We want to add a small six-axis industrial arm to our range. The customers are machine builders who put it inside their own cells to load lathes, feed presses and pack parts. They need to lift 7 kg, with the load's centre up to 80 mm in front of the tool flange, and reach 712 mm from the base's turning axis to the wrist centre. A brisk lift can briefly double the load to 140 N. Repeatability should be ±0.05 mm. The three main axes should do at least 200°/s and the wrist axes 300°/s. It should cover at least 300° around its base and bend the wrist 100° each way.

It stands upright on a machine table with four M10 screws on a 175 mm square. The base, with its sockets but without the mating plugs, has to fit 230 by 300 mm. Tools go on an ISO 9409-1-31.5-4-M5 flange. Two people must be able to lift the arm, so keep it under 45 kg. It works indoors at 5 to 40 °C, with dust, splashed water and oil on the table. No cable or hose may hang outside, and customers want two air lines and a few 24 V signals near the wrist. The 200 V control cabinet is a separate job. The arm must hold its position when the power goes, and an axis that runs away must not wreck the arm or its wiring. A fitter must be able to change any motor without separating the links.

We expect to sell about 400 a year at a middle price, so cost matters, but not above accuracy. We have milling, turning, sheet-metal work, welding, finishing and assembly in house, and regular suppliers for castings, forgings, mouldings, rubber, electronics and standard drive parts.

## Design

**What the load asks of each joint**

1. The worst case is the arm held straight out. The load's centre is then 340 + 345 + 95 + 80 = 860 mm from the shoulder axis (J2) and 520 mm from the elbow axis (J3). The load gives 7 × 9.81 × 0.86 = 59 N m at J2 and 36 N m at J3. The links add about 60 and 16 N m, an estimate to be confirmed by weighing.

| Joint | Steady need / rated, N m | Need with 140 N / peak, N m | Brake at joint, N m |
|---|---|---|---|
| J2 | 119 / 140 | 180 / 217 | 3.2 × 120 = 384 |
| J3 | 52 / 61 | 89 / 96 | 1.5 × 100 = 150 |
| J4 | 13 / 16 | 25 / 44 | 0.32 × 90.9 = 29 |
| J5 | 13 / 14 | 25 / 30 | 0.32 × 90.9 = 29 |

   J1 carries no weight about its upright axis. With an estimated inertia of 9 kg m², its 178 N m peak gives 20 rad/s², so it reaches 300°/s in about 0.27 s.

**Getting drives and cables through the same joints**

2. All six reducers are strain wave units with crossed roller output bearings. A planetary gearbox with only 1 arcminute of play at J1 would let the flange wander 807 × 0.00029 = 0.23 mm, far over ±0.05 mm.

3. J1 has a hollow reducer, because the harness must rise through the turning axis. Its 750 W motor stands beside it in the base, 61 mm off, with a 28:35 belt. A coaxial motor would block the cable path.

4. The shoulder is a fork. Its cheeks stand 163 mm apart around the upper arm's 160 mm barrel. The J2 motor lies in the barrel, and its reducer, in line with it, reaches from the barrel's end into the far cheek; the harness enters through a hollow hub in the near one. I considered a hollow reducer here too. With the same 61 mm belt distance, even the motor's flat side would reach 61 + 40 = 101 mm from the axis, against a barrel radius of 79.5 mm.

5. The near support is a 6821 bearing. The J2 motor is 104 mm across its corners and comes out through the bearing's 105 mm bore once the hub is off.

6. J3 and J5 are driven by belts along the far side. A coaxial 400 W motor at J3 would end over 200 mm from the arm's middle; the cover now ends at 117 mm. The belt also puts that motor about 160 mm nearer J2. J4's motor sits in the elbow, and J6's lies directly behind its reducer.

7. Overall ratios are 100, 120, 100, 90.9, 90.9 and 50. The slowest main axis, J2, does 250°/s at 5,000 motor rpm.

**Links that are also housings**

8. The base, shoulder, upper arm, side support, elbow, forearm and wrist are sand castings in A356, treated to T6. Welded boxes would need many pieces to form these bearing seats and cable rooms. Iron of the same walls would weigh about 2.7 times as much. At 400 arms a year, die-casting tools for a dozen shapes would not pay back.

9. Walls are 5 mm on links and 3.5 mm on covers, with 1.2° draft and 2.5 mm stock on machined faces. At the upper arm's closed waist, about 152 by 107 mm outside, 180 N m over a section modulus near 88,000 mm³ gives about 2 MPa. Stiffness and pouring govern there. Local stress in the tines is still to be tested.

10. Each reducer's own bearing locates its link. The second bearing at J2, J3 and J5 slides on its hub with 0.3 mm end play, so heat does not load one bearing against the other.

**Stopping a runaway axis**

11. J1 has a pin under the shoulder that pushes a steel slider into a long urethane buffer. One slider serves both directions, and first contact is at 172°. The outstretched arm carries ½ × 9 × 5.24² = 124 J. I estimate a stroke of 25 mm and a peak of 12 kN. A motor still driving at its peak torque adds 178 × 25/80 = 56 J, which the 124 J leaves out.

12. J2 has a steel dog between two urethane pads. The pad that is struck takes an estimated 69 J in 7 mm at up to 20 kN, and is renewed after such a blow. Drive and weight together can add (217 + 119) × 7/62.5 = 38 J to that. J5 has an 8 mm hardened pin between two pads. J3 has a lug that meets a capped pin. J4 and J6 turn a full circle or more and have software limits only.

**Wiring that twists inside the arm**

13. The harness is gripped on both sides of every joint that it crosses, J1 to J5, with slack between. At J2 it twists 80° each way and bends to about 35 mm radius. Braided bundles of ETFE cores, loose in a greased sleeve, suit this better than a stiff jacketed cable.

14. Connectors in the near tine split the harness for service. Two 4 mm air tubes and a user cable end on top of the forearm. Two cells in the base keep the encoders' turn counts, behind a hatch of their own.

**How the pieces are made**

- Links: cast with cores, heat-treated by the foundry, milled and powder-coated. Bosses need risers or chills; the first castings should be X-rayed.
- Covers: sand-cast in A356 over one core each, faced, notched and drilled.
- Hubs, pulleys and motor adapters: turned from 6061-T6, with mating diameters cut in one chucking.
- Tool flange: turned from C45.
- Motor plates, outer plates, jaws and pressure rings: laser-cut flat, so they need no bending.
- Gaskets: cut from 1.2 mm sheet on steel-rule dies and squeezed to 1 mm.
- Bought: motors with brakes and encoders, reducers, bearings, belts, seals, buffers, pins, connectors and screws.

**Building it from the table up**

1. Lay the seal, buffers and slider in the base. Lower the shoulder with its reducer and bolt it from below. Add the J1 belt and motor.
2. Lower the upper arm, with the J2 motor in it, between the cheeks. Fit the reducer and output hub from the far side and the hollow hub from the near side.
3. Fit the J3 drive to the far tine, bolt on the elbow and close the fork with the side support.
4. Enter the forearm and J4 reducer in the elbow's nose. Fit the motor from behind and tension its belt with a cam.
5. Slide the wrist into the forearm and add the J5 drive. Push the J6 drive in from the front and screw on the flange.
6. Fit the harness, set each axis to zero with a blade in its two slots, then close the covers.

For service, J3 and J5 motors leave through the far side, J4 through the elbow lid, J6 with the nose and J2 through the near cheek. J1 leaves through the foot.

**Check against the brief**

- 7 kg at 80 mm: met on the drive torques above; link weights and the tilting loads on the reducers' bearings to be confirmed. J5 has the least steady margin, 13 of 14 N m: the load alone takes 7 × 9.81 × 0.175 = 12 of its 14 N m, so the wrist must be weighed, and J5 needs a larger reducer if the wrist takes more than the rest.
- 140 N briefly: within the peaks with the links at rest, but J3 has only 7 N m to spare, so the link weights must be confirmed first; missed, by the sums at the end, for a 1 g lift at full reach or with the forearm level, which the controller must hold to 0.6 g unless the torques measured in one stay within the peaks.
- Reach: met, 25 + 340 + √(345² + 35²) = 712 mm.
- Repeatability ±0.05 mm: to be tested.
- Speed: met, 250°/s or more on the main axes and 375°/s or more at the wrist, where J4 and J5 need 375 × 90.9 / 6 = 5,680 of the motor's 6,000 rpm.
- Range: met, 340° at the base and ±120° at the wrist.
- Table screws and tool flange: met, four 11 mm holes on a 175 mm square, and four M5 threads on a 31.5 mm circle with a 40 mm pilot.
- Base size: met, about 201 by 263 mm including sockets.
- Under 45 kg: budget 33.5 kg, to be weighed.
- Temperature, dust, water and oil: to be tested. Every cover has a gasket.
- No outside cables; air and signals near the wrist: met up to the outlets, which lie 193 mm behind the wrist centre. The customer's own leads from there to the tool run outside. Harness life is to be tested, because J3 to J5 twist it hard.
- Holds without power: met, by the brake figures above.
- Runaway axis: missed in part. J3's stop holds the drive's peak torque, not a full-speed run or a long fall, and J4 and J6 have no hard stop. J1's buffer and J2's pads must be worked out again with the motor still driving, and enlarged if they fall short; then J1, J2 and J5 are to be tested. J3 needs a stronger stop with a longer buffer, worked out for both blows, which may cost it some range. J4 needs a plain buffered stop to save the harness in it, which takes some room at the forearm's neck and part of the full circle; no harness crosses J6.
- Motor change with the links together: met, but J1 requires lifting the arm off its table, J2 requires parting the harness, and J6 comes out with its reducer and tool flange. Each brake leaves with its motor, so the manual must have the links slung or blocked up before one comes out, or they can drop.
- Middle price: not costed; the castings, motors and reducers must be priced before release.

Two limits fall on the controller. A 1 g lift at full reach also accelerates the links. It could need up to 2 × 119 = 238 N m at J2, over its 217, and 2 × 52 = 104 N m at J3, over its 96. Full J2 torque together with full J1 speed at full reach would also overload the J1 bearing. Both must be limited in software, and the lift also wherever the forearm is level, since J3 then carries as much as at full reach. I set that lift at 0.6 g: it needs at most 1.6 × 119 = 190 N m and 1.6 × 52 = 83 N m, which leaves over a tenth of each peak in case the links weigh more than estimated.

The model that follows doesn't yet have the new J3 and J4 stops, and the arm can't be released without them. Would a 0.6 g lift in those poses do for you, or should we price larger reducers for J2 and J3?

design.py (build123d, millimetres) builds the pieces and their assembly, and ends with product, the parts list, where each made piece names the folder of its shop programs. Its other words: bodies: what moves as one, the first standing still; joins: how the copies of a body hold; cables: drawn only; order: each copy with the way it comes from, and how far; show: about six seconds of the product at work; stands: false if it is held, hung or bolted down; mounted: what a wall, door or bench holds; yearly: how many are made in a year; spec: the ratings, loads, sizes and flows of such a product; tools: tool points with their payload. Part 1 of 5:

FILE: design.py
"""Six-axis industrial arm, 7 kg at 712 mm: cast aluminium links, servo motors, strain wave reducers, harness inside."""
import math
from collections import namedtuple
from functools import cache

from build123d import *


# ================================================================ axes
J2_AHEAD, J2_HIGH = 25, 385
ARM_LENGTH = 340
ELBOW_OFFSET = 35
FOREARM_LENGTH = 345
FLANGE_AHEAD = 95
J3_POSE, J4_POSE = 11, 11

# The frame of each link. Castings are drawn in their link's frame, round pieces about their own axis.
BASE = SHOULDER = Location()
ARM = Pos(J2_AHEAD, 0, J2_HIGH)
ELBOW = ARM * Pos(0, 0, ARM_LENGTH) * Rot(0, -J3_POSE, 0)
FOREARM = ELBOW * Pos(0, 0, ELBOW_OFFSET) * Rot(-J4_POSE, 0, 0)
WRIST = FOREARM * Pos(FOREARM_LENGTH, 0, 0)

# ================================================================ the outside
WALL, COVER_WALL = 5, 3.5
DRAFT = math.tan(math.radians(1.2))  # barrels and tines are crowned by it at the mould's parting
BOSS_DRAFT = 0.03  # on the bosses inside the covers
STOCK = 2.5  # cast on where a face is machined
GASKET, GASKET_SHEET = 1, 1.2  # a gasket as fitted and as cut: squeezed by a sixth
SQUEEZE = (GASKET_SHEET - GASKET) / 2
FIT, WIDE_FIT = 0.03, 0.08  # comes off a pilot or shaft that slides into its bore; the second over 100 across
PRESS = 0.02  # a hole is so much tighter than the dowel that is pressed into it, and so much wider than one that slides
FLOAT = 0.3  # end play of a support bearing, which slides on its hub: the reducer's own bearing locates the link
HUB_PLAY = 0.4  # comes off a hollow hub's pilot: its bearing lines it up with the reducer before its screws are tightened
MARK, MARK_LONG, MARK_RUN = 4, 6, 10  # a slot on each side of every joint: at the axis's zero a blade of this thickness drops into both; but for J2's
# The parallel flanks of both slots reach in to this radius; the base's slot goes right through its rim
MARK_R = {"J1": 87, "J2": 77, "J3": 55, "J4": 44.7, "J5": 42.5}
# J6's blade has two teeth that bridge the reducer's flange: the radii in adapter and tool flange, and the angle
J6_MARK_R, J6_MARK = (33, 24.5), 15

FOOT, FOOT_THICK, FOOT_CORNER = 200, 19, 6
FOOT_PITCH, FOOT_HOLE, FOOT_SEAT = 175, 11, 22  # four M10 on washers to ISO 7089
FOOT_PIN, FOOT_PINS = 8, [(66, 90), (66, -90)]  # reamed H7 from below for two pins to ISO 8734, which put the robot back in its place
BASE_HIGH, BASE_R_LOW, BASE_R_TOP = 208, 99.5, 95
BOX_BACK, BOX_HALF, BOX_LOW, BOX_HIGH = -131, 76, 7, 180

SHOULDER_LOW = BASE_HIGH + 1
BARREL_R, BARREL_HALF = 79.5, 80
CHEEK_IN, CHEEK_SEAM, CHEEK_COVER_LOW = 81.5, 102, 232
CHEEK_STEP = CHEEK_COVER_LOW - 0.5  # the covers' faces end in a step just under them
CHEEK_LEAN, CHEEK_ROW = 10, (80.7, 52, 79.2, 117, 53, 133)
BOWL_HIGH = 85  # over this height the round bowl grows into the cheeks
# The shoulder from its rim up: centre x, z, tilt; three corners (x, y) in front; three behind; how far they are eased.
SHOULDER_ROWS = [
    (0, 203, 0, (90.5, 24, 66, 66, 24, 90.5), (90.5, 24, 66, 66, 24, 90.5), 26),
    (0.5, 217, 0, (92.5, 25.5, 67.5, 74.5, 26, 97), (92.5, 25.5, 67.5, 74.5, 26, 97), 25),
    (1, 232, 0, (98, 28, 70, 88, 29, 107), (97, 28, 69, 86, 29, 107), 23),
    (3, 260, 1, (99, 29, 71, 105, 38, 121), (97, 32, 71, 102, 38, 121), 16),
    (7, 288, 4, (88, 42, 74, 114, 46, 129.5), (89, 44, 75, 112, 46, 129.5), 11),
    (12, 315, 7, (82, 49, 77.5, 116.5, 51, 132.5), (82, 49, 77.5, 116, 51, 132.5), 9),
    *((J2_AHEAD - drop * math.tan(math.radians(CHEEK_LEAN)), J2_HIGH - drop, CHEEK_LEAN, CHEEK_ROW, CHEEK_ROW, 8) for drop in (45, 30, 17, 7, 0))]
# The dome between the cheeks: z, centre x, half length, half width.
DOME_ROWS = [(242, 0, 120, 180), (264, 3, 94, 140), (283, 9, 68, 98), (294, 16, 49, 66), (299, 20, 30, 40)]
DOME_BLEND, CHEEK_BEVEL = 8, [(85.5, 270), (83.7, 278), (98, 355), (104.2, 370)]  # the bevel begins at these x, z on the cheek's inner face
DOME_FLAT = (-32, 284, 18)  # behind the barrel it is flattened for the arm's back: x, z, slope
LUG_X, LUG_Z, LUG_OUT = 40, 221.5, 111  # tapped bosses for the transport brackets
# Cover screws: the two coordinates, and the way that the notch opens.
CHEEK_SCREWS = [(98.5, 392, 5), (22, 458.5, 92), (-47, 404, 165), (76, 286, -14), (-61, 293, 186), (0, 239, -90)]

TINE_R, TINE_LOW_R, TINE_LEAN = 58, 51, 7.7
TINE_SPAN = 162.4  # also the centre distance of the J3 belt
TINE_IN, TINE_SEAM, TINE_OUT, TINE_BEVEL = 73, 98, 117, 19
TINE_SCREWS = [(s, k * u, k * way) for s, u, way in ((-24, 46.5, 117), (48, 50.3, 88), (120, 47.2, 88), (186.5, 38.5, 58)) for k in (1, -1)]
TINE_PLUGS = [(48, 14), (48, -14)]  # tapped holes for a dress pack, blanked by screws
# The waist: z, rear x, front x, half width, corner.
WAIST_ROWS = [(48, -60, 60, 76, 20), (68, -72, 43, 76, 20), (92, -77, 30, 76, 20), (120, -77, 26.5, 76, 20), (150, -75, 28.5, 76, 20), (180, -71, 30.5, 76, 20), (205, -65, 29, 76, 20)]
# The blend under each tine: y, drop of the centre, radius; it meets the waist in an edge
BLEND_ROWS = [(73, 22, 42), (78, 12, 45), (84, 5, 47), (92, 1, 47)]
CROTCH_Z, SCOOP_R, SCOOP_TILT, SCOOP_TIP = 233, 88, 13, (29.5, 163)
CROTCH_SLOPE, CROTCH_CORNER = 8, 15
REAR_SCOOP_R, REAR_SCOOP_DIP = 48.5, 29  # takes the forearm's neck when it is laid over backward
SUPPORT_Y, SUPPORT_Z, SEAM_GAP = -42, 99, 0.3  # the seam of the side support
BARREL_PLUG_DIP = 7  # degrees under the horizontal
BUFFER_AT, BUFFER_D, BUFFER_LONG, BUFFER_CROWN = (33, ARM_LENGTH - 64), 24, 13, 1.5

ELBOW_HALF, NOSE_X, ELBOW_BACK, LID_BACK = 71.5, 75, -62, -76
# The elbow's body: x, low z, high z, half width, corner below, corner above.
ELBOW_ROWS = [(-68, -47, 71, 50, 22, 18), (-45, -58, 76.5, 51.5, 26, 20), (-20, -63, 80.5, 52.5, 30, 23), (5, -55, 82.5, 53, 36, 27), (30, -44, 83, 53, 42, 34), (55, -28, 83, 51, 47, 42), (80, -9, 82.2, 46.3, 44, 44)]
ELBOW_PADS, ELBOW_PAD_HALF = [(-18, 27, 83.8), (36, 68, 84.7)], 12  # two low pads on its top, for the user's valves: from x, to x, height
LID_SCREWS = [(k * u, v, 90 + k * way) for u, v, way in ((40.5, 62.5, -45), (39.5, -39.5, -135)) for k in (1, -1)]

FORK_R, FORK_IN, FORK_SEAM, FORK_OUT, FORK_BEVEL = 46, 45, 62, 82, 16
FORK_SPAN, SLOT_BACK, SLOT_CORNER = 168, 97, 22  # the slot's corners begin outside the swing of the wrist's tail
# The forearm's neck: x, half width, half height, corner.
NECK_ROWS = [(71, 46.7, 47.3, 46), (96, 47.3, 46.8, 45.5), (120, 52, 46, 41), (146, 60, 46, 27), (172, 61.3, 46.3, 9), (198, 60.5, 45, 6)]
FORK_SCREWS = [(-41, 0, 180), (FORK_SPAN + 41, 0, 0)] + [(s, k * 41, k * 90) for s in (44, 142) for k in (1, -1)]
FORK_PLUGS = [(162, 20), (162, -20)]
WRIST_R, WRIST_HALF, WRIST_BACK, WRIST_NOSE_X, WRIST_NOSE_R = 45, 43.5, -65, 61, 36.5
# The nose flares into the wrist: x, half width, half height.
WRIST_ROWS = [(8, 42.8, 42.7), (24, 42.8, 41), (38, 42.2, 38.4), (47, 40, 37.2), (54, 37.6, 36.7), (61, 36.6, 36.5), (67, 36.5, 36.4)]

# ================================================================ the inside
Ring = namedtuple("Ring", "count circle thread phase", defaults=[0])
PITCH = {3: 0.5, 4: 0.7, 5: 0.8, 6: 1, 8: 1.25}
FINE = {8: 0.75, 12: 1}  # of the air unions and the user socket
CLEAR = {3: 3.4, 4: 4.5, 5: 5.5, 6: 6.6, 8: 9}
HEAD = {3: 5.5, 4: 7, 5: 8.5, 6: 10, 8: 13}

# Parallel keys to DIN 6885 B: width and height, length; by width, the keyway's depth in shaft and hub. The 8 shafts have the 3 key of 40 square servos
Key = namedtuple("Key", "wide long")
KEYWAY = {3: (1.8, 1.4), 4: (2.5, 1.8), 5: (3, 2.3), 6: (3.5, 2.8)}
# On a shaft's end, by thread: the washer's diameter and thickness, and the length of the screw that lies flush in it, 3 clear of the cover
END_WASHER, END_SCREW = {3: (12, 2.5), 5: (20, 4), 6: (25, 5)}, {3: 8, 5: 12, 6: 16}
SUNK_HEAD, LOW_HEAD = 2.24, 0.7  # in diameters: across a head to ISO 10642, and the height of one to DIN 7984
DOWEL, DOWEL_LONG = 5, 16  # half in each piece
LIMITER, LIMITER_FLANGE, TUBE_FLANGE = 5, (7.5, 1), 3  # steel sleeves carry the M3 screws' load through the cable tubes' flanges

# AC servo motors with brake and multi-turn encoder; faces of the usual 80, 60 and 40 squares; keyed and tapped shafts, ordered short
Servo = namedtuple("Servo", "watts square corners pilot bolts flange shaft reach key tap stator brake cap holds grams")
BIG = Servo(750, 80, 104, 70, Ring(4, 90, 6, 45), 8, 19, 22, Key(6, 12), 6, 68, 32, 20, 3.2, 2900)
MID = Servo(400, 60, 80, 50, Ring(4, 70, 5, 45), 7, 14, 24, Key(5, 16), 5, 62, 30, 18, 1.5, 1600)
SMALL = Servo(100, 40, 54, 30, Ring(2, 46, 4, 45), 5, 8, 20, Key(3, 8), 3, 48, 28, 16, 0.32, 620)
PLUG, PLUG_HIGH, PLUG_OFF = 10, 8, 7
SHAFT_SHOULDER, ENCODER_R = 3, 16  # how far the shaft's shoulder stands over the motor's face; the encoder's cap

# Cup-type strain wave units: z = 0 at the flange's face, the output toward -z; shaft 0 where the motor carries the cam
# Those that a belt drives are gearheads: their input shaft runs in one ball bearing in the back cover and one in the closed output hub.
Cup = namedtuple("Cup", "size ratio body ahead face flange thick pilot back hub race centre spline mount out deep grams shaft key tap", defaults=[0, None, 0])
J2_GEAR = Cup(25, 120, 86, 23, 26, 107, 10, 80, 10, 64, 64, 20, 63, Ring(10, 96, 5), Ring(8, 42, 8, 22.5), 12, 1500)
J3_GEAR = Cup(20, 80, 72, 25, 28, 93, 9, 68, 6, 54, 54, 12, 51, Ring(8, 82, 5, 22.5), Ring(8, 32, 6, 22.5), 11, 1150, 12, Key(4, 8), 5)
J5_GEAR = Cup(14, 80, 56, 16.5, 19, 73, 7, 52, 6, 38, 38, 8, 36, Ring(8, 65, 4, 22.5), Ring(6, 23, 4), 7, 580, 8, Key(3, 6), 3)
J6_GEAR = Cup(14, 50, 59, 1, 2, 73, 14, 48, 11, 56, 46, 12, 36, Ring(12, 65.5, 3), Ring(6, 47.5, 3, 30), 5.5, 480)
OUTPUT_SEAL = {J2_GEAR: 24, J6_GEAR: 16}  # O-rings in the two output faces that are open for the cam's screw
PRESSURE_RING = 1.5  # steel under the heads of reducer screws that would bear on aluminium
# Hat-type hollow units: z = 0 at the fixed face, the output toward +z
Hat = namedtuple("Hat", "size ratio pilot body low race outer high cap top bore shaft spline mount out tube grams key")
J1_GEAR = Hat(25, 80, 60, 90, 16, 84, 110, 34, 80, 40, 29, 38, 63, Ring(16, 77, 4, 11.25), Ring(12, 102, 4, 15), Ring(4, 42, 3, 45), 2100, Key(4, 20))
J4_GEAR = Hat(17, 50, 45, 65, 16, 58, 80, 33, 60, 38, 19, 25, 44, Ring(8, 54, 3, 22.5), Ring(12, 74, 3, 15), Ring(4, 32, 3, 45), 900, Key(3, 14))
HAT_INPUT = 30  # how far the hollow input shaft stands out
GEARS = {"J1": J1_GEAR, "J2": J2_GEAR, "J3": J3_GEAR, "J4": J4_GEAR, "J5": J5_GEAR, "J6": J6_GEAR}

# HTD pulleys and belts. The teeth run from z = 0 to wide, the keyed bore from low to high; on a hollow shaft, two set screws stand for the end screw
Pulley = namedtuple("Pulley", "pitch teeth bore key wide low high screw screw_long", defaults=[0])
J1_SMALL, J1_LARGE = Pulley(5, 28, BIG.shaft, BIG.key, 14, -7, 13, BIG.tap), Pulley(5, 35, J1_GEAR.shaft, J1_GEAR.key, 14, -8, 14, 4, 8)
J3_SMALL, J3_LARGE = Pulley(5, 24, MID.shaft, MID.key, 12, -13, 9, MID.tap), Pulley(5, 30, J3_GEAR.shaft, J3_GEAR.key, 12, 3, 12, J3_GEAR.tap)
WRIST_PULLEY = Pulley(3, 22, SMALL.shaft, SMALL.key, 8, -11, 7, SMALL.tap)
J4_LARGE, J5_LARGE = Pulley(3, 40, J4_GEAR.shaft, J4_GEAR.key, 8, -7, 8, 3, 6), Pulley(3, 25, J5_GEAR.shaft, J5_GEAR.key, 8, 1, 8, J5_GEAR.tap)
TOOTH = {5: (0.57, 3, 2.1, 1.7), 3: (0.38, 2, 1.25, 1.2)}  # pitch line offset, gap width, gap depth, the belt's back
FLANK = 12  # degrees by which each side of a tooth gap opens
RIM = 1.5  # thickness of a pulley's flange, and how far it stands out
J1_SPAN, J4_SPAN, J5_SPAN = 61, 41.1, 144.7  # centre distances of belts 280, 177 and 360 long

# Motor plates: thickness, where the slots lie along and across the belt, their screws, eyes for a spring balance
Plate = namedtuple("Plate", "motor thick along across screw eyes")
J1_PLATE = Plate(BIG, 6, (-18, 22), 47, 5, [(2, 47), (2, -47)])
J3_PLATE = Plate(MID, 5, (-24, 0), 38, 4, [(-12, 37), (-12, -37)])
WRIST_PLATE = Plate(SMALL, 4, (0,), 28.5, 4, [(10.5, 27)])
TENSION = 2  # travel in the slots each way
SWING, PIVOT, EAR_BACK = 3, 4.3, 8  # the wrist plate swings on one ear's screw: travel in the other ear's slot, the pivot's hole, and how far the ear's edge lies behind its screw
# In the elbow an eccentric presses on that edge, and a hexagon key turns it from the lid: diameter, thickness, throw, its place across the belt, the key
CAM_D, CAM_THICK, CAM_THROW, CAM_ACROSS, CAM_KEY = 16, 2.5, 2.5, 30.5, 3
CAM_SCREW = (-EAR_BACK - CAM_D / 2, CAM_ACROSS + CAM_THROW)

# Support bearings on hollow hubs: bearing; the hub's pilot, flange, bore and screws; its seat, and the link's end
# tight comes off the bearing's seat, which then grips up to 65 C; slide comes off the journal, which then is free up to 60 C.
Support = namedtuple("Support", "number inner outer wide grams pilot flange thick bore bolts seat end tight slide")
J2_SUPPORT = Support(6821, 105, 130, 13, 330, 112, 132, 9, 97, Ring(8, 122, 5, 22.5), 90, BARREL_HALF, 0.06, 0.05)  # the J2 motor is drawn out through the bearing's bore
J3_SUPPORT = Support(6810, 50, 65, 7, 52, 58, 82, 8, 42, Ring(6, 70, 4, 30), 81, ELBOW_HALF, 0.035, 0.025)
J5_SUPPORT = Support(6807, 35, 47, 7, 30, 42, 60, 7, 28, Ring(4, 53, 3, 45), 52, WRIST_HALF - 1.5, 0.025, 0.02)
HUB_GRIP = 4  # under the heads of a hollow hub's screws, which lie sunk, out of the harness's way
LINER_WALL, LINER_LIP, LINER_GLUE = 2, 1.5, 0.1  # a sleeve keeps the harness off the J2 hub's bore and both its ends

# The controller's ranges; J3's counts from the level forearm. Each stop is met a little beyond, by urethane.
J1_RANGE, J2_RANGE, J3_RANGE, J5_RANGE, OVERRUN = (-170, 170), (-100, 130), (-57, 200), (-120, 120), 1
STOP_PIN, STOP_PIN_LONG = 12, 36  # hardened, at J1 and J3
# J1: at 172 degrees the shoulder's pin meets the nose of a slider in the base's channel, and drives it into a long buffer that a cast bridge backs
STOP_R, STOP_PIN_OUT, BRIDGE_ANGLE = 80, 9, 9
SLIDER_LONG, SLIDER_THICK, NOSE_WIDE, NOSE_HIGH = 44, 12, 10, 33
J1_BUFFER_WIDE, J1_BUFFER_HIGH, J1_BUFFER_END = 16, 24, 60  # it ends so many degrees from the rear
SLIDER_BED = 38  # so many degrees each side of the rear, the channel's floor has stock and is milled level with the reducer's seat
# J2: a dog in a notch of the far cheek runs in a lane of the motor adapter. J5: a hardened pin in the near tine runs in a lane of the wrist
Lane = namedtuple("Lane", "r wide deep corner")
J1_LANE, J2_LANE, J5_LANE = Lane(STOP_R, 18, STOCK + 1, 8), Lane(62.5, 18, 16, 3), Lane(36.5, 10, 10, 2)
DOG_IN, DOG_OUT, DOG_WIDE, DOG_LONG, DOG_CORNER = 56, 69, 30, 25, 4
DOG_SCREWS = [(9, 61), (-9, 61)]
J5_PIN, J5_PIN_LONG, J5_PIN_OUT, J5_PIN_AT = 8, 24, 10, 37
# A pad lies against each end of a lane: its section, the width of what strikes it, and the degrees from the striker's middle to the lane's end.
# J2's takes the 69 J of the loaded arm at full speed in 7 mm, at up to 20 kN, and is renewed after such a blow.
Pad = namedtuple("Pad", "lane wide high striker end hardness")
J2_PAD, J5_PAD = Pad(J2_LANE, 15, 15, DOG_WIDE, 37, "75 Shore D"), Pad(J5_LANE, 8, 10, J5_PIN, 38, "95 Shore A")

DECK_LOW, DECK_TOP = 166, SHOULDER_LOW - J1_GEAR.high
J1_MOTOR_Z = 135
J1_SEAL, J4_SEAL = (110, 130, 12), (65, 85, 8)  # lip seals to DIN 3760
WELL_TOP, WELL_FLOOR = 206, DECK_TOP - 1
J2_GEAR_Y, J2_SEAT_Y, J2_MOTOR_Y = 84, 56, 52
J2_ADAPTER_D, J2_ADAPTER_BOLTS, J2_ADAPTER_GRIP, J2_WEB = 140, Ring(8, 123, 5, 30), 4, 8  # one screw lies midway between the stop lane's ends
J2_ADAPTER_DOWELS, J2_HUB_DOWELS = Ring(2, 123, DOWEL, 7.5), Ring(2, 122, DOWEL)  # they carry the brake's and the stop's torque
J3_BELT_Y, J3_WALL = 97, 8
J4_MOTOR_X, J4_WALL, J4_BOSS_LONG = 31, 9, 16
J5_BELT_Y, J5_WALL = 66, 6
J6_GEAR_X, J6_MOTOR_X, J6_PILOT = 82, 44, 55
STOP_LUG = (4, 88, 79)  # on the elbow's far side, for the J3 buffer: from and to which angle its flat faces lie, and its radius
SUPPORT_LOW = [(15.5, 108), (-66.5, 108)]  # screws of the side support, in notches
SUPPORT_HIGH, SUPPORT_DOWELS = [(140, 41), (140, -41)], [(153, 41), (153, -41)]
SUPPORT_GRIP = 20

# Tool flange to ISO 9409-1-31.5-4-M5
TOOL_PILOT, TOOL_RECESS, TOOL_DEEP, TOOL_BOLTS, TOOL_DOWEL = 40, 20, 6, Ring(4, 31.5, 5, 45), 5

# The base's underside and back
FLOOR_R, FLOOR_THICK = 96, 2
LIP_R, LIP_BACK, LIP_HALF = 87, -119, 65  # the opening in the lip that the bottom gasket seals on
FLOOR_SCREWS = [(x, k * y) for x, y in [(90.5 * math.cos(a), 90.5 * math.sin(a)) for a in map(math.radians, (22.5, 67.5, 112.5))] + [(-104, 69), (-125, 30)] for k in (1, -1)]
PANEL_HALF, PANEL_LOW, PANEL_HIGH, PANEL_THICK = 71, 9, 177, 4
WINDOW_HALF, WINDOW_LOW, WINDOW_HIGH = 57, 22, 164
PANEL_SCREWS = [(k * 64, z) for z in (16, 93, 170) for k in (1, -1)]
POWER_AT, POWER_HOLE, POWER_PITCH = (0, 46), (66, 35), (83, 32)  # bulkhead housing of size 10B
SIGNAL_AT, SIGNAL_HOLE, SIGNAL_PITCH = (31, 88), 20, 19.8  # M23 flange socket
AIR_AT, EARTH_AT = [(-15.5, 82), (-31, 88)], (0, 78)
BOARD, BOARD_THICK, BOARD_Z, BOARD_LIFT = (108, 46), 1.6, 138, 20
BOARD_HOLES = [(k * 49.5, v) for v in (-8, 18.5) for k in (1, -1)]
BOARD_PLUGS = [(-38.75 + 15.5 * k, -18) for k in range(6)]
BOARD_LINK, BOARD_CELLS = (0, -8), [(-22, 11), (22, 11)]
HATCH, HATCH_WINDOW, HATCH_PITCH, HATCH_AT = (94, 44), (80, 22), (76, 34), (0, BOARD_Z + BOARD_CELLS[0][1])  # the cells face a hatch in the panel
WRIST_LID, WRIST_WINDOW = (80, 58), (58, 44)
WRIST_LID_SCREWS = [(j * 35, k * 22) for j in (1, -1) for k in (1, -1)]
USER_AT, OUTLETS_AT, OUTLET_Z = (152, 0), [(152, 21), (152, -21)], 44  # user socket and air outlets on the forearm
# Rubber-lined harness clips, each a little under its bundle: bore, screw, the height of the seat
Clip = namedtuple("Clip", "bore screw seat")
CHEEK_CLIP, TINE_CLIP, FORK_CLIP = Clip(19, 4, 94), Clip(15, 4, 90), Clip(13, 4, 52)
CHEEK_CLIP_AT, CHEEK_CLIP_RISE, TINE_CLIP_AT, FORK_CLIP_AT = (28, 269), 20, 106, 111  # x and z, and degrees; how far from J3; how far from J5
# A carrier in the near tine takes a clip and an earth screw. Power and signal connectors lie side by side on it, two air couplings on them, and a tie goes round all
CARRIER_SCREWS, CARRIER_THICK, CARRIER_EARTH_AT = [(90, 24), (90, -24)], 4, 137
COUPLER_AT, COUPLER_WIDE, COUPLER_HIGH = 156, 32, 9
POWER_LONG, SIGNAL_LONG, AIR_LONG, AIR_D = 25, 22, 29, 8.2
TIE_WIDE, TIE_THICK, TIE_AT = 4.8, 1, COUPLER_AT + 5
# Harness clamps: two jaws close on the bundle, which is wound with rubber tape to 1 over their bore. Bore, from screw to screw, the reach behind and before the bundle
Clamp = namedtuple("Clamp", "bore span back front")
J1_CLAMP, J2_CLAMP, J4_CLAMP = Clamp(20, 132, 17, 17), Clamp(20, 38, 15, 7), Clamp(14, 54, 12, 12)
JAW, POST = 5, 50
# J2's lower jaw is a bridge on the motor's end. It holds the trunk along the axis, inside the hub: so far off the axis, and so many degrees above the front
TRUNK_OFF, TRUNK_ANGLE = 30, 45
BRIDGE_R, BRIDGE_WIDE, BRIDGE_POST = 35, 19, 20
SHIELD_THREADS = Ring(2, 2 * BRIDGE_R, 4, 90 + TRUNK_ANGLE)
LUG_LONG, LUG_BARREL = 14, 4.5  # every link up to the wrist has an earth screw on a bare seat
BASE_EARTH_AT, CHEEK_EARTH_AT, TINE_EARTH_AT, ELBOW_EARTH_AT, FORK_EARTH_AT, WRIST_EARTH_AT = (60, 28), (32, -80), (76, -36.5), (-50, 27, 59.5), (62, -27), (-52, 23, 0)


# ================================================================ planes and outlines
def far(y, x=0, z=0):
    """A plane that looks toward +Y."""
    return Plane((x, y, z), (1, 0, 0), (0, 1, 0))


def near(y, x=0, z=0):
    """A plane that looks toward -Y, so far from the middle; its axes are X and Z."""
    return Plane((x, -y, z), (1, 0, 0), (0, -1, 0))


def ahead(x, z=0):
    """A plane that looks toward +X; its axes are Y and Z."""
    return Plane((x, 0, z), (0, 1, 0), (1, 0, 0))


def behind(x, z=0):
    """A plane that looks toward -X; its axes are -Y and Z."""
    return Plane((x, 0, z), (0, -1, 0), (-1, 0, 0))


def above(z, x=0):
    return Plane((x, 0, z), (1, 0, 0), (0, 0, 1))


def below(z, x=0):
    return Plane((x, 0, z), (1, 0, 0), (0, 0, -1))


def tine(y, way=1, along=0):
    """A plane on the far (1) or near (-1) tine: from J3, its x runs down the tine."""
    down = Vector(-math.sin(math.radians(TINE_LEAN)), 0, -math.cos(math.radians(TINE_LEAN)))
    return Plane(Vector(0, way * y, ARM_LENGTH) + down * along, down, (0, way, 0))


def fork(y, way=1, along=0):
    """A plane on the forearm's far or near side: from J5, its x runs back to the elbow."""
    return Plane((FOREARM_LENGTH - along, way * y, 0), (-1, 0, 0), (0, way, 0))


def cheek(y, way=1):
    """A plane on the shoulder's far or near cheek, at J2."""
    return (far if way > 0 else near)(y, J2_AHEAD, J2_HIGH)


def on_cheek(marks, way):
    """Marks (x, z, angle) of the shoulder as marks on a cheek's plane."""
    return [(x - J2_AHEAD, way * (J2_HIGH - z), -way * a) for x, z, a in marks]


def flipped(plane):
    return Plane(plane.origin, plane.x_dir, -plane.z_dir)


def polar(r, angle):
    return r * math.cos(math.radians(angle)), r * math.sin(math.radians(angle))


def ring(bolts):
    return [polar(bolts.circle / 2, bolts.phase + 360 * k / bolts.count) for k in range(bolts.count)]


def spots(marks):
    return [m[:2] for m in marks]


def corners(u, v, at=(0, 0)):
    return [(at[0] + j * u / 2, at[1] + k * v / 2) for j, k in ((1, 1), (-1, 1), (-1, -1), (1, -1))]


def slot_places(plate):
    return [(u, k * plate.across) for u in plate.along for k in (1, -1)]


def post_places(clamp):
    return [(0, k * clamp.span / 2) for k in (1, -1)]


def outline(plane, marks):
    """A closed outline through (u, v), or (u, v, radius) where the corner is rounded."""
    points = [plane.from_local_coords(m[:2]) for m in marks]
    runs = []
    for k, corner in enumerate(points):
        back, on = (points[k - 1] - corner).normalized(), (points[(k + 1) % len(points)] - corner).normalized()
        half, r = math.radians(back.get_angle(on)) / 2, marks[k][2] if len(marks[k]) > 2 else 0
        runs.append([corner + back * (r / math.tan(half)), corner + (back + on).normalized() * (r / math.sin(half) - r), corner + on * (r / math.tan(half))] if r else [corner])
    return Wire([e for k, run in enumerate(runs) for e in [Edge.make_line(runs[k - 1][-1], run[0])] + ([Edge.make_three_point_arc(*run)] if len(run) > 1 else [])])


def oblong(plane, u0, u1, v0, v1, r):
    return outline(plane, [(u0, v0, r), (u1, v0, r), (u1, v1, r), (u0, v1, r)])


def oval(plane, r0, r1, span):
    """Two circles and their tangents: r0 at the origin, r1 at span along the plane's x."""
    lean = (r0 - r1) / span
    c = math.sqrt(1 - lean * lean)
    a, b, d, e, tail, tip = (plane.from_local_coords(p) for p in ((r0 * lean, r0 * c), (r0 * lean, -r0 * c), (span + r1 * lean, -r1 * c), (span + r1 * lean, r1 * c), (-r0, 0), (span + r1, 0)))
    return Wire([Edge.make_three_point_arc(a, tail, b), Edge.make_line(b, d), Edge.make_three_point_arc(d, tip, e), Edge.make_line(e, a)])


def eased(plane, marks):
    """A closed outline through (u, v, reach): each corner is eased over that reach along its two sides."""
    points = [plane.from_local_coords(m[:2]) for m in marks]
    bends = []
    for k, corner in enumerate(points):
        back, on = points[k - 1] - corner, points[(k + 1) % len(points)] - corner
        turn = math.pi - math.radians(back.get_angle(on))
        pull = 1 - 4 / 3 * math.tan(turn / 4) / math.tan(turn / 2)
        back, on = (leg * min(marks[k][2] / leg.length, 0.41) for leg in (back, on))
        bends.append([corner + back, corner + back * pull, corner + on * pull, corner + on])
    return Wire([e for k, b in enumerate(bends) for e in (Edge.make_line(bends[k - 1][3], b[0]), Edge.make_bezier(*b))])


def slab(plane, half, v0, v1, low, high):
    """A section of that half width from v0 to v1, with round corners, and draft on both ends from the middle."""
    edges = []
    for s in (1, -1):
        a, b, c, d = (plane.from_local_coords(p) for p in ((0, v0), (s * half, v0 + half * DRAFT), (s * half, v1 - half * DRAFT), (0, v1)))
        last = a
        for before, corner, after, reach in ((a, b, c, low), (b, c, d, high)):
            back, on = (before - corner).normalized() * reach, (after - corner).normalized() * reach
            edges += [Edge.make_line(last, corner + back), Edge.make_bezier(corner + back, corner + back * 0.45, corner + on * 0.45, corner + on)]
            last = corner + on
        edges.append(Edge.make_line(last, d))
    return Wire(edges)


# ================================================================ solids
def turned(plane, profile):
    """A profile (r, z) turned about the plane's normal."""
    upright = Plane(plane.origin, plane.x_dir, -plane.y_dir)
    return Solid.revolve(Face(outline(upright, profile)), 360, Axis(plane.origin, plane.z_dir))


def prism(wire, plane, depth):
    return Solid.extrude(Face(wire), plane.z_dir * depth)


def tapered(*wires):
    return Solid.make_loft(list(wires), ruled=True)


def block(x0, x1, y0, y1, z0, z1):
    return Solid.make_box(abs(x1 - x0), abs(y1 - y0), abs(z1 - z0), Plane((min(x0, x1), min(y0, y1), min(z0, z1))))


def at(plane, point):
    return plane.shift_origin(plane.from_local_coords(point[:2]))


def posts(plane, points, r, z0, z1, taper=0):
    """Round bosses from z0 to z1 over a plane; r holds at z0."""
    return [turned(at(plane, p), [(0, z0), (r, z0), (r + taper * abs(z1 - z0), z1), (0, z1)]) for p in points]


def sector(plane, profile, first, last):
    """A profile (r, z) turned about the plane's normal from one angle to another."""
    start = Plane(plane.location * Rot(0, 0, first))
    return Solid.revolve(Face(outline(Plane(start.origin, start.x_dir, -start.y_dir), profile)), last - first, Axis(plane.origin, plane.z_dir))


def crowned(section, half, rim):
    """A prism across Y with draft both ways from its middle; section(y, grow) is true to size at the rim."""
    return tapered(*(section(y, (rim - abs(y)) * DRAFT) for y in (-half, 0, half)))


def drum(r, half, rim):
    return turned(far(0).rotated((0, 90, 0)), [(0, -half), (r + (rim - half) * DRAFT, -half), (r + rim * DRAFT, 0), (r + (rim - half) * DRAFT, half), (0, half)])


def past(plane, half):
    """What lies beyond a machined face that runs along the pull (Y), less its stock, which has draft."""
    across = Plane(plane.origin, (0, 1, 0), Vector(0, 1, 0).cross(plane.z_dir))
    rise = lambda y: STOCK - 0.7 + (half - abs(y)) * DRAFT
    return prism(outline(across.offset(-250), [(-150, rise(150)), (0, rise(0)), (150, rise(150)), (150, 300), (-150, 300)]), across, 500)


def remove(*solids):
    add(list(solids), clean=False, mode=Mode.SUBTRACT)


# ================================================================ machined features
# Each cuts the piece that is being built, from the side that its plane looks to, and is listed for the machine programs.
FEATURES = []
OPEN = 280  # a cutter clears all that lies over its floor


def machined(kind, plane, solids, **sizes):
    FEATURES.append(dict(kind=kind, plane=plane, **sizes))
    remove(*solids)


def facing(name, plane, shoulder=None):
    """A flat face right across the piece, or up to a shoulder: (where, which side is cut) along the plane's y."""
    v0, v1 = (-600, 600) if shoulder is None else (shoulder[0], shoulder[1] * 600)
    machined("face", plane, [plane.location * block(-600, 600, v0, v1, 0, OPEN)], name=name, shoulder=shoulder)


def bore(name, plane, d, depth=0, lead=0, fit=False):
    """A bore from its mouth on the plane, with a lead-in chamfer; of no depth, a round seat on the plane."""
    wall = [(d / 2, -lead), (d / 2 + lead, 0), (d / 2 + lead, 0.2), (d / 2, 0.2)] if lead else []
    machined("bore", plane, [turned(plane, [(0, -depth), (d / 2, -depth), *wall, (d / 2, OPEN), (0, OPEN)])], name=name, d=d, depth=depth, lead=lead, fit=fit)


def pocket(name, plane, u0, u1, v0, v1, r):
    machined("pocket", plane, [prism(oblong(plane, u0, u1, v0, v1, r), plane, OPEN)], name=name, box=(u0, u1, v0, v1), r=r)


def notches(name, plane, marks, width, length=12):
    """Seats for screw heads, open toward each mark's angle."""
    machined("notch", plane, [prism(oval(Plane(at(plane, m).location * Rot(0, 0, m[2])), width / 2, width / 2, length), plane, 60) for m in marks], name=name, points=marks, d=width, length=length)


def zero_mark(plane, r, angle):
    """A slot in a round edge, down to the plane; its flanks are parallel from r outward."""
    notches("ZERO MARK", plane, [(*polar(r, angle), angle)], MARK, MARK_RUN)


def stop_lane(plane, s, first, last):
    """A groove along an arc, with flat ends."""
    arc = lambda r, *angles: Edge.make_three_point_arc(*((*polar(r, angle), 0) for angle in angles))
    outer, inner = arc(s.r + s.wide / 2, first, (first + last) / 2, last), arc(s.r - s.wide / 2, last, (first + last) / 2, first)
    floor = Face(Wire([outer, Edge.make_line(outer @ 1, inner @ 0), inner, Edge.make_line(inner @ 1, outer @ 0)]))
    machined("lane", plane, [plane.location * Solid.extrude(floor.fillet_2d(s.corner, floor.vertices()), (0, 0, -s.deep))], name="STOP LANE", lane=s, ends=(first, last))


def countersunk(name, plane, thread, depth):
    """A through hole on the plane's origin, in which a screw to ISO 10642 lies flush."""
    r, head = CLEAR[thread] / 2, SUNK_HEAD * thread / 2
    machined("sunk", plane, [turned(plane, [(0, -depth), (r, -depth), (r, r - head), (head, 0), (0, 0)])], name=name, points=[(0, 0)], d=2 * r, depth=depth, head=2 * head)


def keyway(d, key, low, high):
    """Broached along Z through a bore, on its +x side."""
    to = d / 2 + KEYWAY[key.wide][1]
    FEATURES.append(dict(kind="keyway", wide=key.wide, to=to, low=low, high=high))
    remove(block(0, to, -key.wide / 2, key.wide / 2, low, high))


def counterbores(name, plane, points, d):
    machined("spot", plane, posts(plane, points, d / 2, 0, OPEN), name=name, points=points, d=d)


def holes(name, plane, points, d, depth, reamed=False):
    """Through holes in a wall of that depth."""
    machined("hole", plane, posts(plane, points, d / 2, -depth - 1, 1), name=name, points=points, d=d, depth=depth, reamed=reamed)


def blind(plane, points, d, depth, drill, deeper):
    tip = drill / 2 * math.tan(math.radians(20))
    return [turned(at(plane, p), [(0, 1), (d / 2, 1), (d / 2, -depth), (drill / 2, -depth), (drill / 2, -depth - deeper), (0, -depth - deeper - tip)]) for p in points]


def tapped(name, plane, points, thread, depth, through=False, pitches=PITCH):
    pitch = pitches[thread]
    cutters = posts(plane, points, thread / 2, -depth - 1, 1) if through else blind(plane, points, thread, depth, thread - pitch, 3 * pitch)
    machined("tap", plane, cutters, name=name, points=points, d=thread, pitch=pitch, depth=depth, through=through)


def dowel_holes(name, plane, points, d, depth):
    machined("dowel", plane, blind(plane, points, d, depth, round(d) - 0.2, 1), name=name, points=points, d=d, depth=depth)


def lathe(profile):
    """The turned body of a round piece, about Z."""
    FEATURES.append(dict(kind="turn", profile=profile))
    add(turned(Plane.XY, profile))


# ================================================================ castings
# Each casting is (body, cores): its outer body with machining stock, and the rooms that cores leave in it.
# The foundry heat-treats the links to T6 before they are milled; their casting sheets order it.
def cast(casting):
    body, cores = casting
    with BuildPart() as blank:
        add(body, clean=False)
        for core in cores:
            remove(core)
    FEATURES.append(dict(kind="cast", solid=blank.part))
    add(blank.part, clean=False)


def j1_plate_seat():
    return Plane((-J1_SPAN, 0, J1_MOTOR_Z + J1_PLATE.thick), (-1, 0, 0), (0, 0, -1))


BASE_POSTS, BASE_EARTH = below(DECK_LOW), Plane(above(DECK_LOW).from_local_coords(BASE_EARTH_AT), (0, 1, 0), (0, 0, -1))


def floor_edge(r, back, half):
    """The outline of the base's underside: a circle, and the box behind it."""
    with BuildSketch(mode=Mode.PRIVATE) as s:
        Circle(r)
        with Locations((back, 0)):
            RectangleRounded(80, 2 * half, 6, align=(Align.MIN, Align.CENTER))
    return s.sketch.face().outer_wire()


@cache
def base_casting():
    low, top = -STOCK, BASE_HIGH + STOCK
    slope = (BASE_R_LOW - BASE_R_TOP) / (BASE_HIGH - FOOT_THICK)
    cone = lambda z: BASE_R_LOW - slope * (z - FOOT_THICK)
    box = lambda z, inset, back, r: oblong(above(z), back + z * DRAFT, -20, inset + z * DRAFT - BOX_HALF, BOX_HALF - inset - z * DRAFT, r)
    with BuildPart() as body:
        add(tapered(*(oblong(above(z), -w, w, -w, w, FOOT_CORNER) for z in (low, FOOT_THICK) for w in [FOOT / 2 + (FOOT_THICK - z) * DRAFT])))
        fillet(body.edges().group_by(Axis.Z)[-1], 1)
        add(turned(Plane.XY, [(0, 10), (cone(10), 10), (cone(top), top), (0, top)]))
        add(posts(above(FOOT_THICK), corners(FOOT_PITCH, FOOT_PITCH), FOOT_SEAT / 2 - 0.5, 0, STOCK, -0.2))  # stock for the washers' seats, which are faced flush
        rear = tapered(*(box(z, 0, BOX_BACK - 5.5, 7) for z in (low, BOX_HIGH)))
        add(rear.fillet(3, rear.edges().group_by(Axis.Z)[-1]))
    with BuildPart() as room:
        add(turned(Plane.XY, [(0, -22), (cone(0) - 7, -22), (cone(0) - 5.5, low - 1), (cone(DECK_LOW) - WALL, DECK_LOW + 2, 4), (52, DECK_LOW + 2), (46, DECK_LOW - STOCK), (0, DECK_LOW - STOCK)]))
        rear = tapered(box(-22, 7.2, BOX_BACK + 9.5, 5), box(low - 1, 5.5, BOX_BACK + 8, 5), oblong(above(BOX_HIGH - WALL), BOX_BACK + 8, -20, -67.3, 67.3, 5))
        rear -= posts(Plane.XY, [(0, 0)], J1_GEAR.outer / 2, 150, 200)[0]  # the pad under the deck keeps its stock all round, for the pressure ring's seat
        add(rear - posts(Plane.XY, [(0, 0)], cone(DECK_LOW) - 0.5, DECK_LOW + 1.5, 200)[0])
        add(posts(Plane.XY, [(0, 0)], J1_GEAR.pilot / 2 - STOCK, 150, DECK_TOP + STOCK))
        add(prism(oblong(behind(BOX_BACK + 12), -WINDOW_HALF, WINDOW_HALF, WINDOW_LOW, WINDOW_HIGH, 6), behind(0), 20))
        remove(*posts(j1_plate_seat(), slot_places(J1_PLATE), 6.5, STOCK, -40, 0.03))
        remove(*posts(BASE_POSTS, post_places(J1_CLAMP), 6, STOCK, -6), *posts(BASE_EARTH, [(0, 0)], 6, STOCK, -6))
        lip = above(BOX_LOW - STOCK)
        remove(block(-150, 150, -150, 150, BOX_LOW - STOCK, BOX_LOW + 4) - prism(lip.location * floor_edge(LIP_R, LIP_BACK, LIP_HALF), lip, 10))
        remove(*(turned(at(lip, p), [(0, 0), (5.5, 0), (5.5, 13), (0, 16)]) for p in FLOOR_SCREWS))
    with BuildPart() as well:
        seal, rim = J1_SEAL[1] / 2, cone(top) - WALL
        add(turned(Plane.XY, [(0, DECK_TOP + STOCK), (47, DECK_TOP + STOCK), (52, WELL_FLOOR), (seal - 2.5, WELL_FLOOR, 3), (seal - 2.5, WELL_TOP + STOCK), (seal + 5, WELL_TOP + STOCK), (seal + 5, WELL_FLOOR, 3),
                              (rim + 0.6, WELL_FLOOR, 3), (rim, top + 1), (rim - 1, top + 18), (0, top + 18)]))
        across = lambda z: [(seal + 2, DECK_LOW), (rim + 3, DECK_LOW), (rim + 3, z), (seal + 2, z)]
        for start in (180 + J1_BUFFER_END, 180 - J1_BUFFER_END - BRIDGE_ANGLE):  # two bridges from ring to rim back the buffers
            remove(sector(Plane.XY, across(DECK_TOP + J1_BUFFER_HIGH - 1), start, start + BRIDGE_ANGLE))
        remove(sector(Plane.XY, across(DECK_TOP + STOCK), 180 - SLIDER_BED, 180 + SLIDER_BED))
    return body.part.solid(), [room.part.solid(), well.part.solid()]


def make_base():
    with BuildPart() as p:
        cast(base_casting())
        facing("FOOT", below(0))
        bore("SEAT OF THE BOTTOM PLATE", below(BOX_LOW), 2 * FLOOR_R + 1)
        pocket("UNDERSIDE OF THE BOX", below(BOX_LOW), BOX_BACK - 20, -40, -BOX_HALF - 0.5, BOX_HALF + 0.5, 11)
        tapped("BOTTOM PLATE", below(BOX_LOW), FLOOR_SCREWS, 3, 7.5)
        holes("FOOT BOLTS", below(0), corners(FOOT_PITCH, FOOT_PITCH), FOOT_HOLE, FOOT_THICK)
        dowel_holes("FOOT PINS", below(0), FOOT_PINS, FOOT_PIN, 11)
        bore("UNDER THE DECK", below(DECK_LOW), 104)
        bore("PRESSURE RING SEAT", below(DECK_LOW), 88, PRESSURE_RING)
        counterbores("MOTOR BOSSES", j1_plate_seat(), slot_places(J1_PLATE), 17)
        tapped("MOTOR PLATE", j1_plate_seat(), slot_places(J1_PLATE), J1_PLATE.screw, 12)
        for name, plane, points in (("HARNESS POST", BASE_POSTS, post_places(J1_CLAMP)), ("EARTH", BASE_EARTH, [(0, 0)])):
            counterbores(name + " SEAT", plane, points, 15)
            tapped(name, plane, points, 4, 9)
        facing("TOP RIM", above(BASE_HIGH))
        bore("TOP OF THE WELL", above(WELL_TOP), 146)
        bore("SEAL SEAT", above(WELL_TOP), J1_SEAL[1], J1_SEAL[2], 1, fit=True)
        bore("REDUCER SEAT", above(DECK_TOP), 104)
        bore("REDUCER PILOT", above(DECK_TOP), J1_GEAR.pilot, DECK_TOP - DECK_LOW + 1, 0.5, fit=True)
        holes("REDUCER SCREWS", above(DECK_TOP), ring(J1_GEAR.mount), CLEAR[4], DECK_TOP - DECK_LOW)
        stop_lane(above(DECK_TOP + J1_LANE.deep), J1_LANE, 170 - SLIDER_BED, 190 + SLIDER_BED)
        zero_mark(above(BASE_HIGH - MARK_LONG), MARK_R["J1"], 180)
        counterbores("FOOT BOLT SEATS", above(FOOT_THICK), corners(FOOT_PITCH, FOOT_PITCH), FOOT_SEAT)
        facing("PANEL FACE", behind(BOX_BACK))
        tapped("PANEL", behind(BOX_BACK), PANEL_SCREWS, 4, 9.5)
    return p.part


@cache
def shoulder_skin(inset=0):
    """Bowl and cheeks as one body, with their covers; with an inset, the room in it."""
    wires = []
    for x, z, tilt, front, rear, reach in SHOULDER_ROWS:
        plane = Plane(Pos(x, 0, z) * Rot(0, tilt, 0))
        bowl = max(1 - (z - SHOULDER_ROWS[0][1]) / BOWL_HIGH, 0)
        moves = [(0, 1 + 0.05 * bowl, 0.27, 30), (2, 1 - 0.2 * bowl, 0.55 + 0.35 * bowl, reach), (4, 0.28, 1 + 0.25 * bowl, reach)]
        half = [(s * (row[i] - inset * du), row[i + 1] - inset * dv, r - inset / 3) for s, row in ((1, front), (-1, rear)) for i, du, dv, r in moves[::s]]
        wires.append(eased(plane, half + [(u, -v, r) for u, v, r in half[::-1]]))
    forward = Face(wires[-1]) & (plane.location * block(0, 200, -200, 200, -1, 1))
    return Solid.make_loft(wires).fuse(Solid.revolve(forward.face(), 180, Axis(plane.origin, (0, -1, 0)))).solid()


def cheek_gap(grow=0, floor=0):
    """The room between the cheeks, over the dome."""
    (x, z, slope), low, top, side = DOME_FLAT, DOME_ROWS[0][0] + 1, J2_HIGH + 95, near(CHEEK_IN + floor)
    dome = Solid.make_loft([Wire([Edge.make_ellipse(b - grow * 0.7, a - grow * 0.7, Plane((x, 0, z - grow * 0.85), (0, 1, 0), (0, 0, 1)))]) for z, x, a, b in DOME_ROWS])
    dome -= Pos(x, 0, z - grow * 0.95) * Rot(0, -slope, 0) * block(-100, 100, -200, 200, 0, 50)
    reach = outline(side, [(-100, low), (103, low), (103, 265), (116, 280), (116, top), (-112, top), (-112, 280), (-100, 265)])
    return (prism(reach, side, -2 * (CHEEK_IN + floor)) - dome).solid()


def blended_gap():
    """The same from outside: the dome blends into the cheeks, and their front edges are bevelled."""
    gap = cheek_gap()
    gap = gap.fillet(DOME_BLEND, [e for e in gap.edges() if e.geom_type != GeomType.LINE and abs(e.center().Y) > CHEEK_IN - 0.01])
    wedge = lambda x, z, way: outline(above(z, x), [(-0.5, way * (CHEEK_IN - 0.5)), (6, way * (CHEEK_IN - 0.5)), (6, way * (CHEEK_IN + 6))])
    return gap.fuse(*(tapered(*(wedge(x, z, way) for x, z in CHEEK_BEVEL)) for way in (1, -1))).solid()


def clip_offset(s):
    """From a clip's screw to the middle of its bundle."""
    return Vector(s.bore / 2 + 1.5 * s.screw + 2, 0, s.bore / 2 + 1.2)


def clip_at(s):
    """The frame of a harness clip on its link: at its screw, with x toward the harness and y along it."""
    line = {CHEEK_CLIP: near(s.seat, *CHEEK_CLIP_AT).location * Rot(0, 0, -90 - CHEEK_CLIP_RISE),
            TINE_CLIP: tine(s.seat, -1, TINE_CLIP_AT).location * Rot(0, 0, 90), FORK_CLIP: fork(s.seat, -1, FORK_CLIP_AT).location}[s]
    return Plane(line * Pos(-clip_offset(s).X, 0))


DOME_PLUG = above(297, 52).shift_origin((52, -36, 297))  # dome, barrel and chin each have a tapped point for a measuring target, blanked by a screw
CARRIER_SEAT = tine(TINE_CLIP.seat - CARRIER_THICK, -1)
# The earth seats; x points along the lug.
CHEEK_EARTH = Plane(at(cheek(CHEEK_SEAM - 3, -1), CHEEK_EARTH_AT).location * Rot(0, 0, 170))
TINE_EARTH, FORK_EARTH = at(CARRIER_SEAT, TINE_EARTH_AT), at(fork(FORK_CLIP.seat + 6, -1), FORK_EARTH_AT)

ELBOW_EARTH, WRIST_EARTH = Plane(ELBOW_EARTH_AT, (0, -1, 0), (-1, 0, 0)), Plane(WRIST_EARTH_AT, (0, 0, 1), (-1, 0, 0))
CARRIER_EARTH = Plane(tine(TINE_CLIP.seat, -1, CARRIER_EARTH_AT).location * Rot(0, 0, 180))


@cache
def shoulder_casting():
    out, seat = CHEEK_SEAM + STOCK, J2_SUPPORT.seat
    with BuildPart() as body:
        add(shoulder_skin())
        remove(block(-200, 200, out, 200, 0, 500), block(-200, 200, -out, -200, 0, 500))
        for x in (LUG_X, -LUG_X):
            add(turned(far(0, x, LUG_Z), [(0, -LUG_OUT), (7, -LUG_OUT, 1.5), (11, -70), (11.5, 0), (11, 70), (7, LUG_OUT, 1.5), (0, LUG_OUT)]))
        remove(past(below(SHOULDER_LOW), 93))
    with BuildPart() as room:
        add(shoulder_skin(WALL))
        remove(cheek_gap(WALL, 6))
        remove(turned(Plane.XY, [(0, 150), (150, 150), (150, SHOULDER_LOW + 5), (62, SHOULDER_LOW + 5), (57, SHOULDER_LOW + 11), (0, SHOULDER_LOW + 11)]))
        remove(*posts(above(SHOULDER_LOW, STOP_R), [(0, 0)], STOP_PIN, 0, STOP_PIN_LONG - STOP_PIN_OUT + 6), *posts(DOME_PLUG, [(0, 0)], 5.5, -16, 0))
        for way in (1, -1):
            sill = Plane((-100, 0, 0), (0, 1, 0), (1, 0, 0))
            remove(prism(outline(sill, [(way * 97, 200), (way * 97, 243), (way * 140, 245), (way * 140, 200)]), sill, 200))
            remove(*posts(cheek(0, way), [(0, 0)], J2_SUPPORT.flange / 2 + 0.5, CHEEK_IN + 1, seat + STOCK))
            remove(*posts(cheek(0, way), on_cheek(CHEEK_SCREWS, way), 5.5, CHEEK_IN + 4, out - 0.5))
        remove(*posts(clip_at(CHEEK_CLIP), [(0, 0)], 6, -14, STOCK), *posts(CHEEK_EARTH, [(0, 0)], 6, -14, STOCK))
        remove(*posts(above(SHOULDER_LOW), [(-MARK_R["J1"], 0)], 6, 0, MARK_LONG + 4), *posts(cheek(CHEEK_IN), [(MARK_R["J2"] - 3, 0)], 9, 1, MARK_LONG + 4))  # behind the zero marks
        add(turned(Plane.XY, [(0, 180), (J1_GEAR.cap / 2 - STOCK, 182), (J1_GEAR.cap / 2 - STOCK, 225), (0, 225)]))
    with BuildPart() as gap:
        add(blended_gap())
        add(posts(cheek(0), [(0, 0)], J2_SUPPORT.pilot / 2 - STOCK, -seat - STOCK, seat + STOCK))
    return body.part.solid(), [room.part.solid(), gap.part.solid()]


def screw_seat(name, plane, points=((0, 0),), d=14):
    """A spot face with an M4 thread."""
    counterbores(name + " SEAT", plane, points, d)
    tapped(name, plane, points, 4, 8.5)


def make_shoulder():
    with BuildPart() as p:
        cast(shoulder_casting())
        for way in (1, -1):
            facing("COVER FACE", cheek(CHEEK_SEAM, way), (way * (J2_HIGH - CHEEK_STEP), -way))
            bore("HUB SEAT", cheek(J2_SUPPORT.seat, way), J2_SUPPORT.flange + 3)
            bore("HUB PILOT", cheek(J2_SUPPORT.seat, way), J2_SUPPORT.pilot, J2_SUPPORT.seat - CHEEK_IN + 1, 0.5, fit=True)
            tapped("HUB", cheek(J2_SUPPORT.seat, way), ring(J2_SUPPORT.bolts), 5, J2_SUPPORT.seat - CHEEK_IN, through=True)
            tapped("COVER", cheek(CHEEK_SEAM, way), spots(on_cheek(CHEEK_SCREWS, way)), 4, 8.5)
            tapped("TRANSPORT BOSSES", cheek(LUG_OUT, way), spots(on_cheek([(LUG_X, LUG_Z, 0), (-LUG_X, LUG_Z, 0)], way)), 6, 12)
        pocket("NOTCH FOR THE STOP DOG", cheek(CHEEK_IN - 0.5), -(DOG_WIDE + 0.2) / 2, (DOG_WIDE + 0.2) / 2, DOG_IN - 8, DOG_OUT + 0.2, DOG_CORNER)
        dowel_holes("HUB DOWELS", cheek(J2_SUPPORT.seat), ring(J2_HUB_DOWELS), DOWEL - PRESS, J2_SUPPORT.seat - CHEEK_IN + 1)
        notches("ZERO MARK", ahead(J2_AHEAD + MARK_R["J2"], J2_HIGH), [(CHEEK_IN + MARK_LONG - MARK / 2, 0, 180)], MARK, MARK_LONG + 1)
        screw_seat("CLIP", clip_at(CHEEK_CLIP))
        screw_seat("EARTH", CHEEK_EARTH)
        facing("UNDERSIDE", below(SHOULDER_LOW))
        bore("REDUCER PILOT", below(SHOULDER_LOW), J1_GEAR.cap, 12, 0.5, fit=True)
        tapped("REDUCER", below(SHOULDER_LOW), ring(J1_GEAR.out), 4, 11, through=True)
        dowel_holes("STOP PIN", below(SHOULDER_LOW), [(STOP_R, 0)], STOP_PIN - PRESS, STOP_PIN_LONG - STOP_PIN_OUT)
        zero_mark(below(SHOULDER_LOW + MARK_LONG), MARK_R["J1"], 180)
        counterbores("GAUGE POINT SEAT", DOME_PLUG.offset(-9), [(0, 0)], 8)
        tapped("GAUGE POINT", DOME_PLUG.offset(-9), [(0, 0)], 4, 7, through=True)
    return p.part


@cache
def cheek_cover_casting(way):
    low = CHEEK_SEAM + GASKET - 2
    across = ahead(-150)
    keep = lambda z, y: prism(outline(across, [(way * y, z), (way * 150, z + 2), (way * 150, 500), (way * y, 500)]), across, 300)
    with BuildPart() as room:
        add(shoulder_skin(COVER_WALL) & keep(CHEEK_COVER_LOW + 11, low - 0.3))
        remove(*posts(cheek(0, way), on_cheek(CHEEK_SCREWS, way), 6, low + 0.5, 135, BOSS_DRAFT))
    return (shoulder_skin() & keep(CHEEK_COVER_LOW, low)).solid(), [room.part.solid()]


def cheek_cover(way):
    marks, seam = on_cheek(CHEEK_SCREWS, way), CHEEK_SEAM + GASKET
    with BuildPart() as p:
        cast(cheek_cover_casting(way))
        facing("RIM", flipped(cheek(seam, way)))
        holes("SCREWS", flipped(cheek(seam, way)), [(u, -v) for u, v, _ in marks], CLEAR[4], 4)
        notches("SCREW NOTCHES", cheek(seam + 4, way), marks, 8)
    return p.part


def make_near_shoulder_cover():
    return cheek_cover(-1)


def make_far_shoulder_cover():
    return cheek_cover(1)


def waist(inset=0):
    return Solid.make_loft([slab(Plane((0, 0, z), (0, -1, 0), (0, 0, 1)), half - inset, x0 + inset, x1 - inset * (1.25 if z < 80 else 1), r - inset, r - inset) for z, x0, x1, half, r in WAIST_ROWS])


def tines(inset, half):
    return crowned(lambda y, grow: oval(tine(y), TINE_R - inset + grow, TINE_LOW_R - inset + grow, TINE_SPAN), half, TINE_SEAM)


def crotch(grow=0, floor=0):
    """The gap between the tines, and the scoops that take the folded forearm."""
    half = TINE_IN + floor
    gap = Pos(13, 0, CROTCH_Z - grow) * Rot(0, -CROTCH_SLOPE, 0) * prism(oblong(ahead(-95), -half, half, 0, 200, CROTCH_CORNER + grow), ahead(0), 175)
    scoop = Pos(SCOOP_TIP[0], 0, SCOOP_TIP[1]) * Rot(0, -SCOOP_TILT, 0) * Pos(SCOOP_R, 0, -30) * Solid.make_cylinder(SCOOP_R + grow, 140).rotate(Axis.Z, 20)
    rear = Pos(0, 0, ARM_LENGTH) * Rot(0, 180 - REAR_SCOOP_DIP, 0) * posts(ahead(0, ELBOW_OFFSET), [(0, 0)], REAR_SCOOP_R + grow, 60, 145)[0]
    return gap.fuse(scoop & block(-50, 55, -half + 1, half - 1, 100, 300), rear & block(-79, 0, -half, half, 100, 300)).solid()


BARREL_PLUG = Plane(Rot(0, BARREL_PLUG_DIP, 0) * ahead(BARREL_R - 3.5).location * Pos(66, 0))
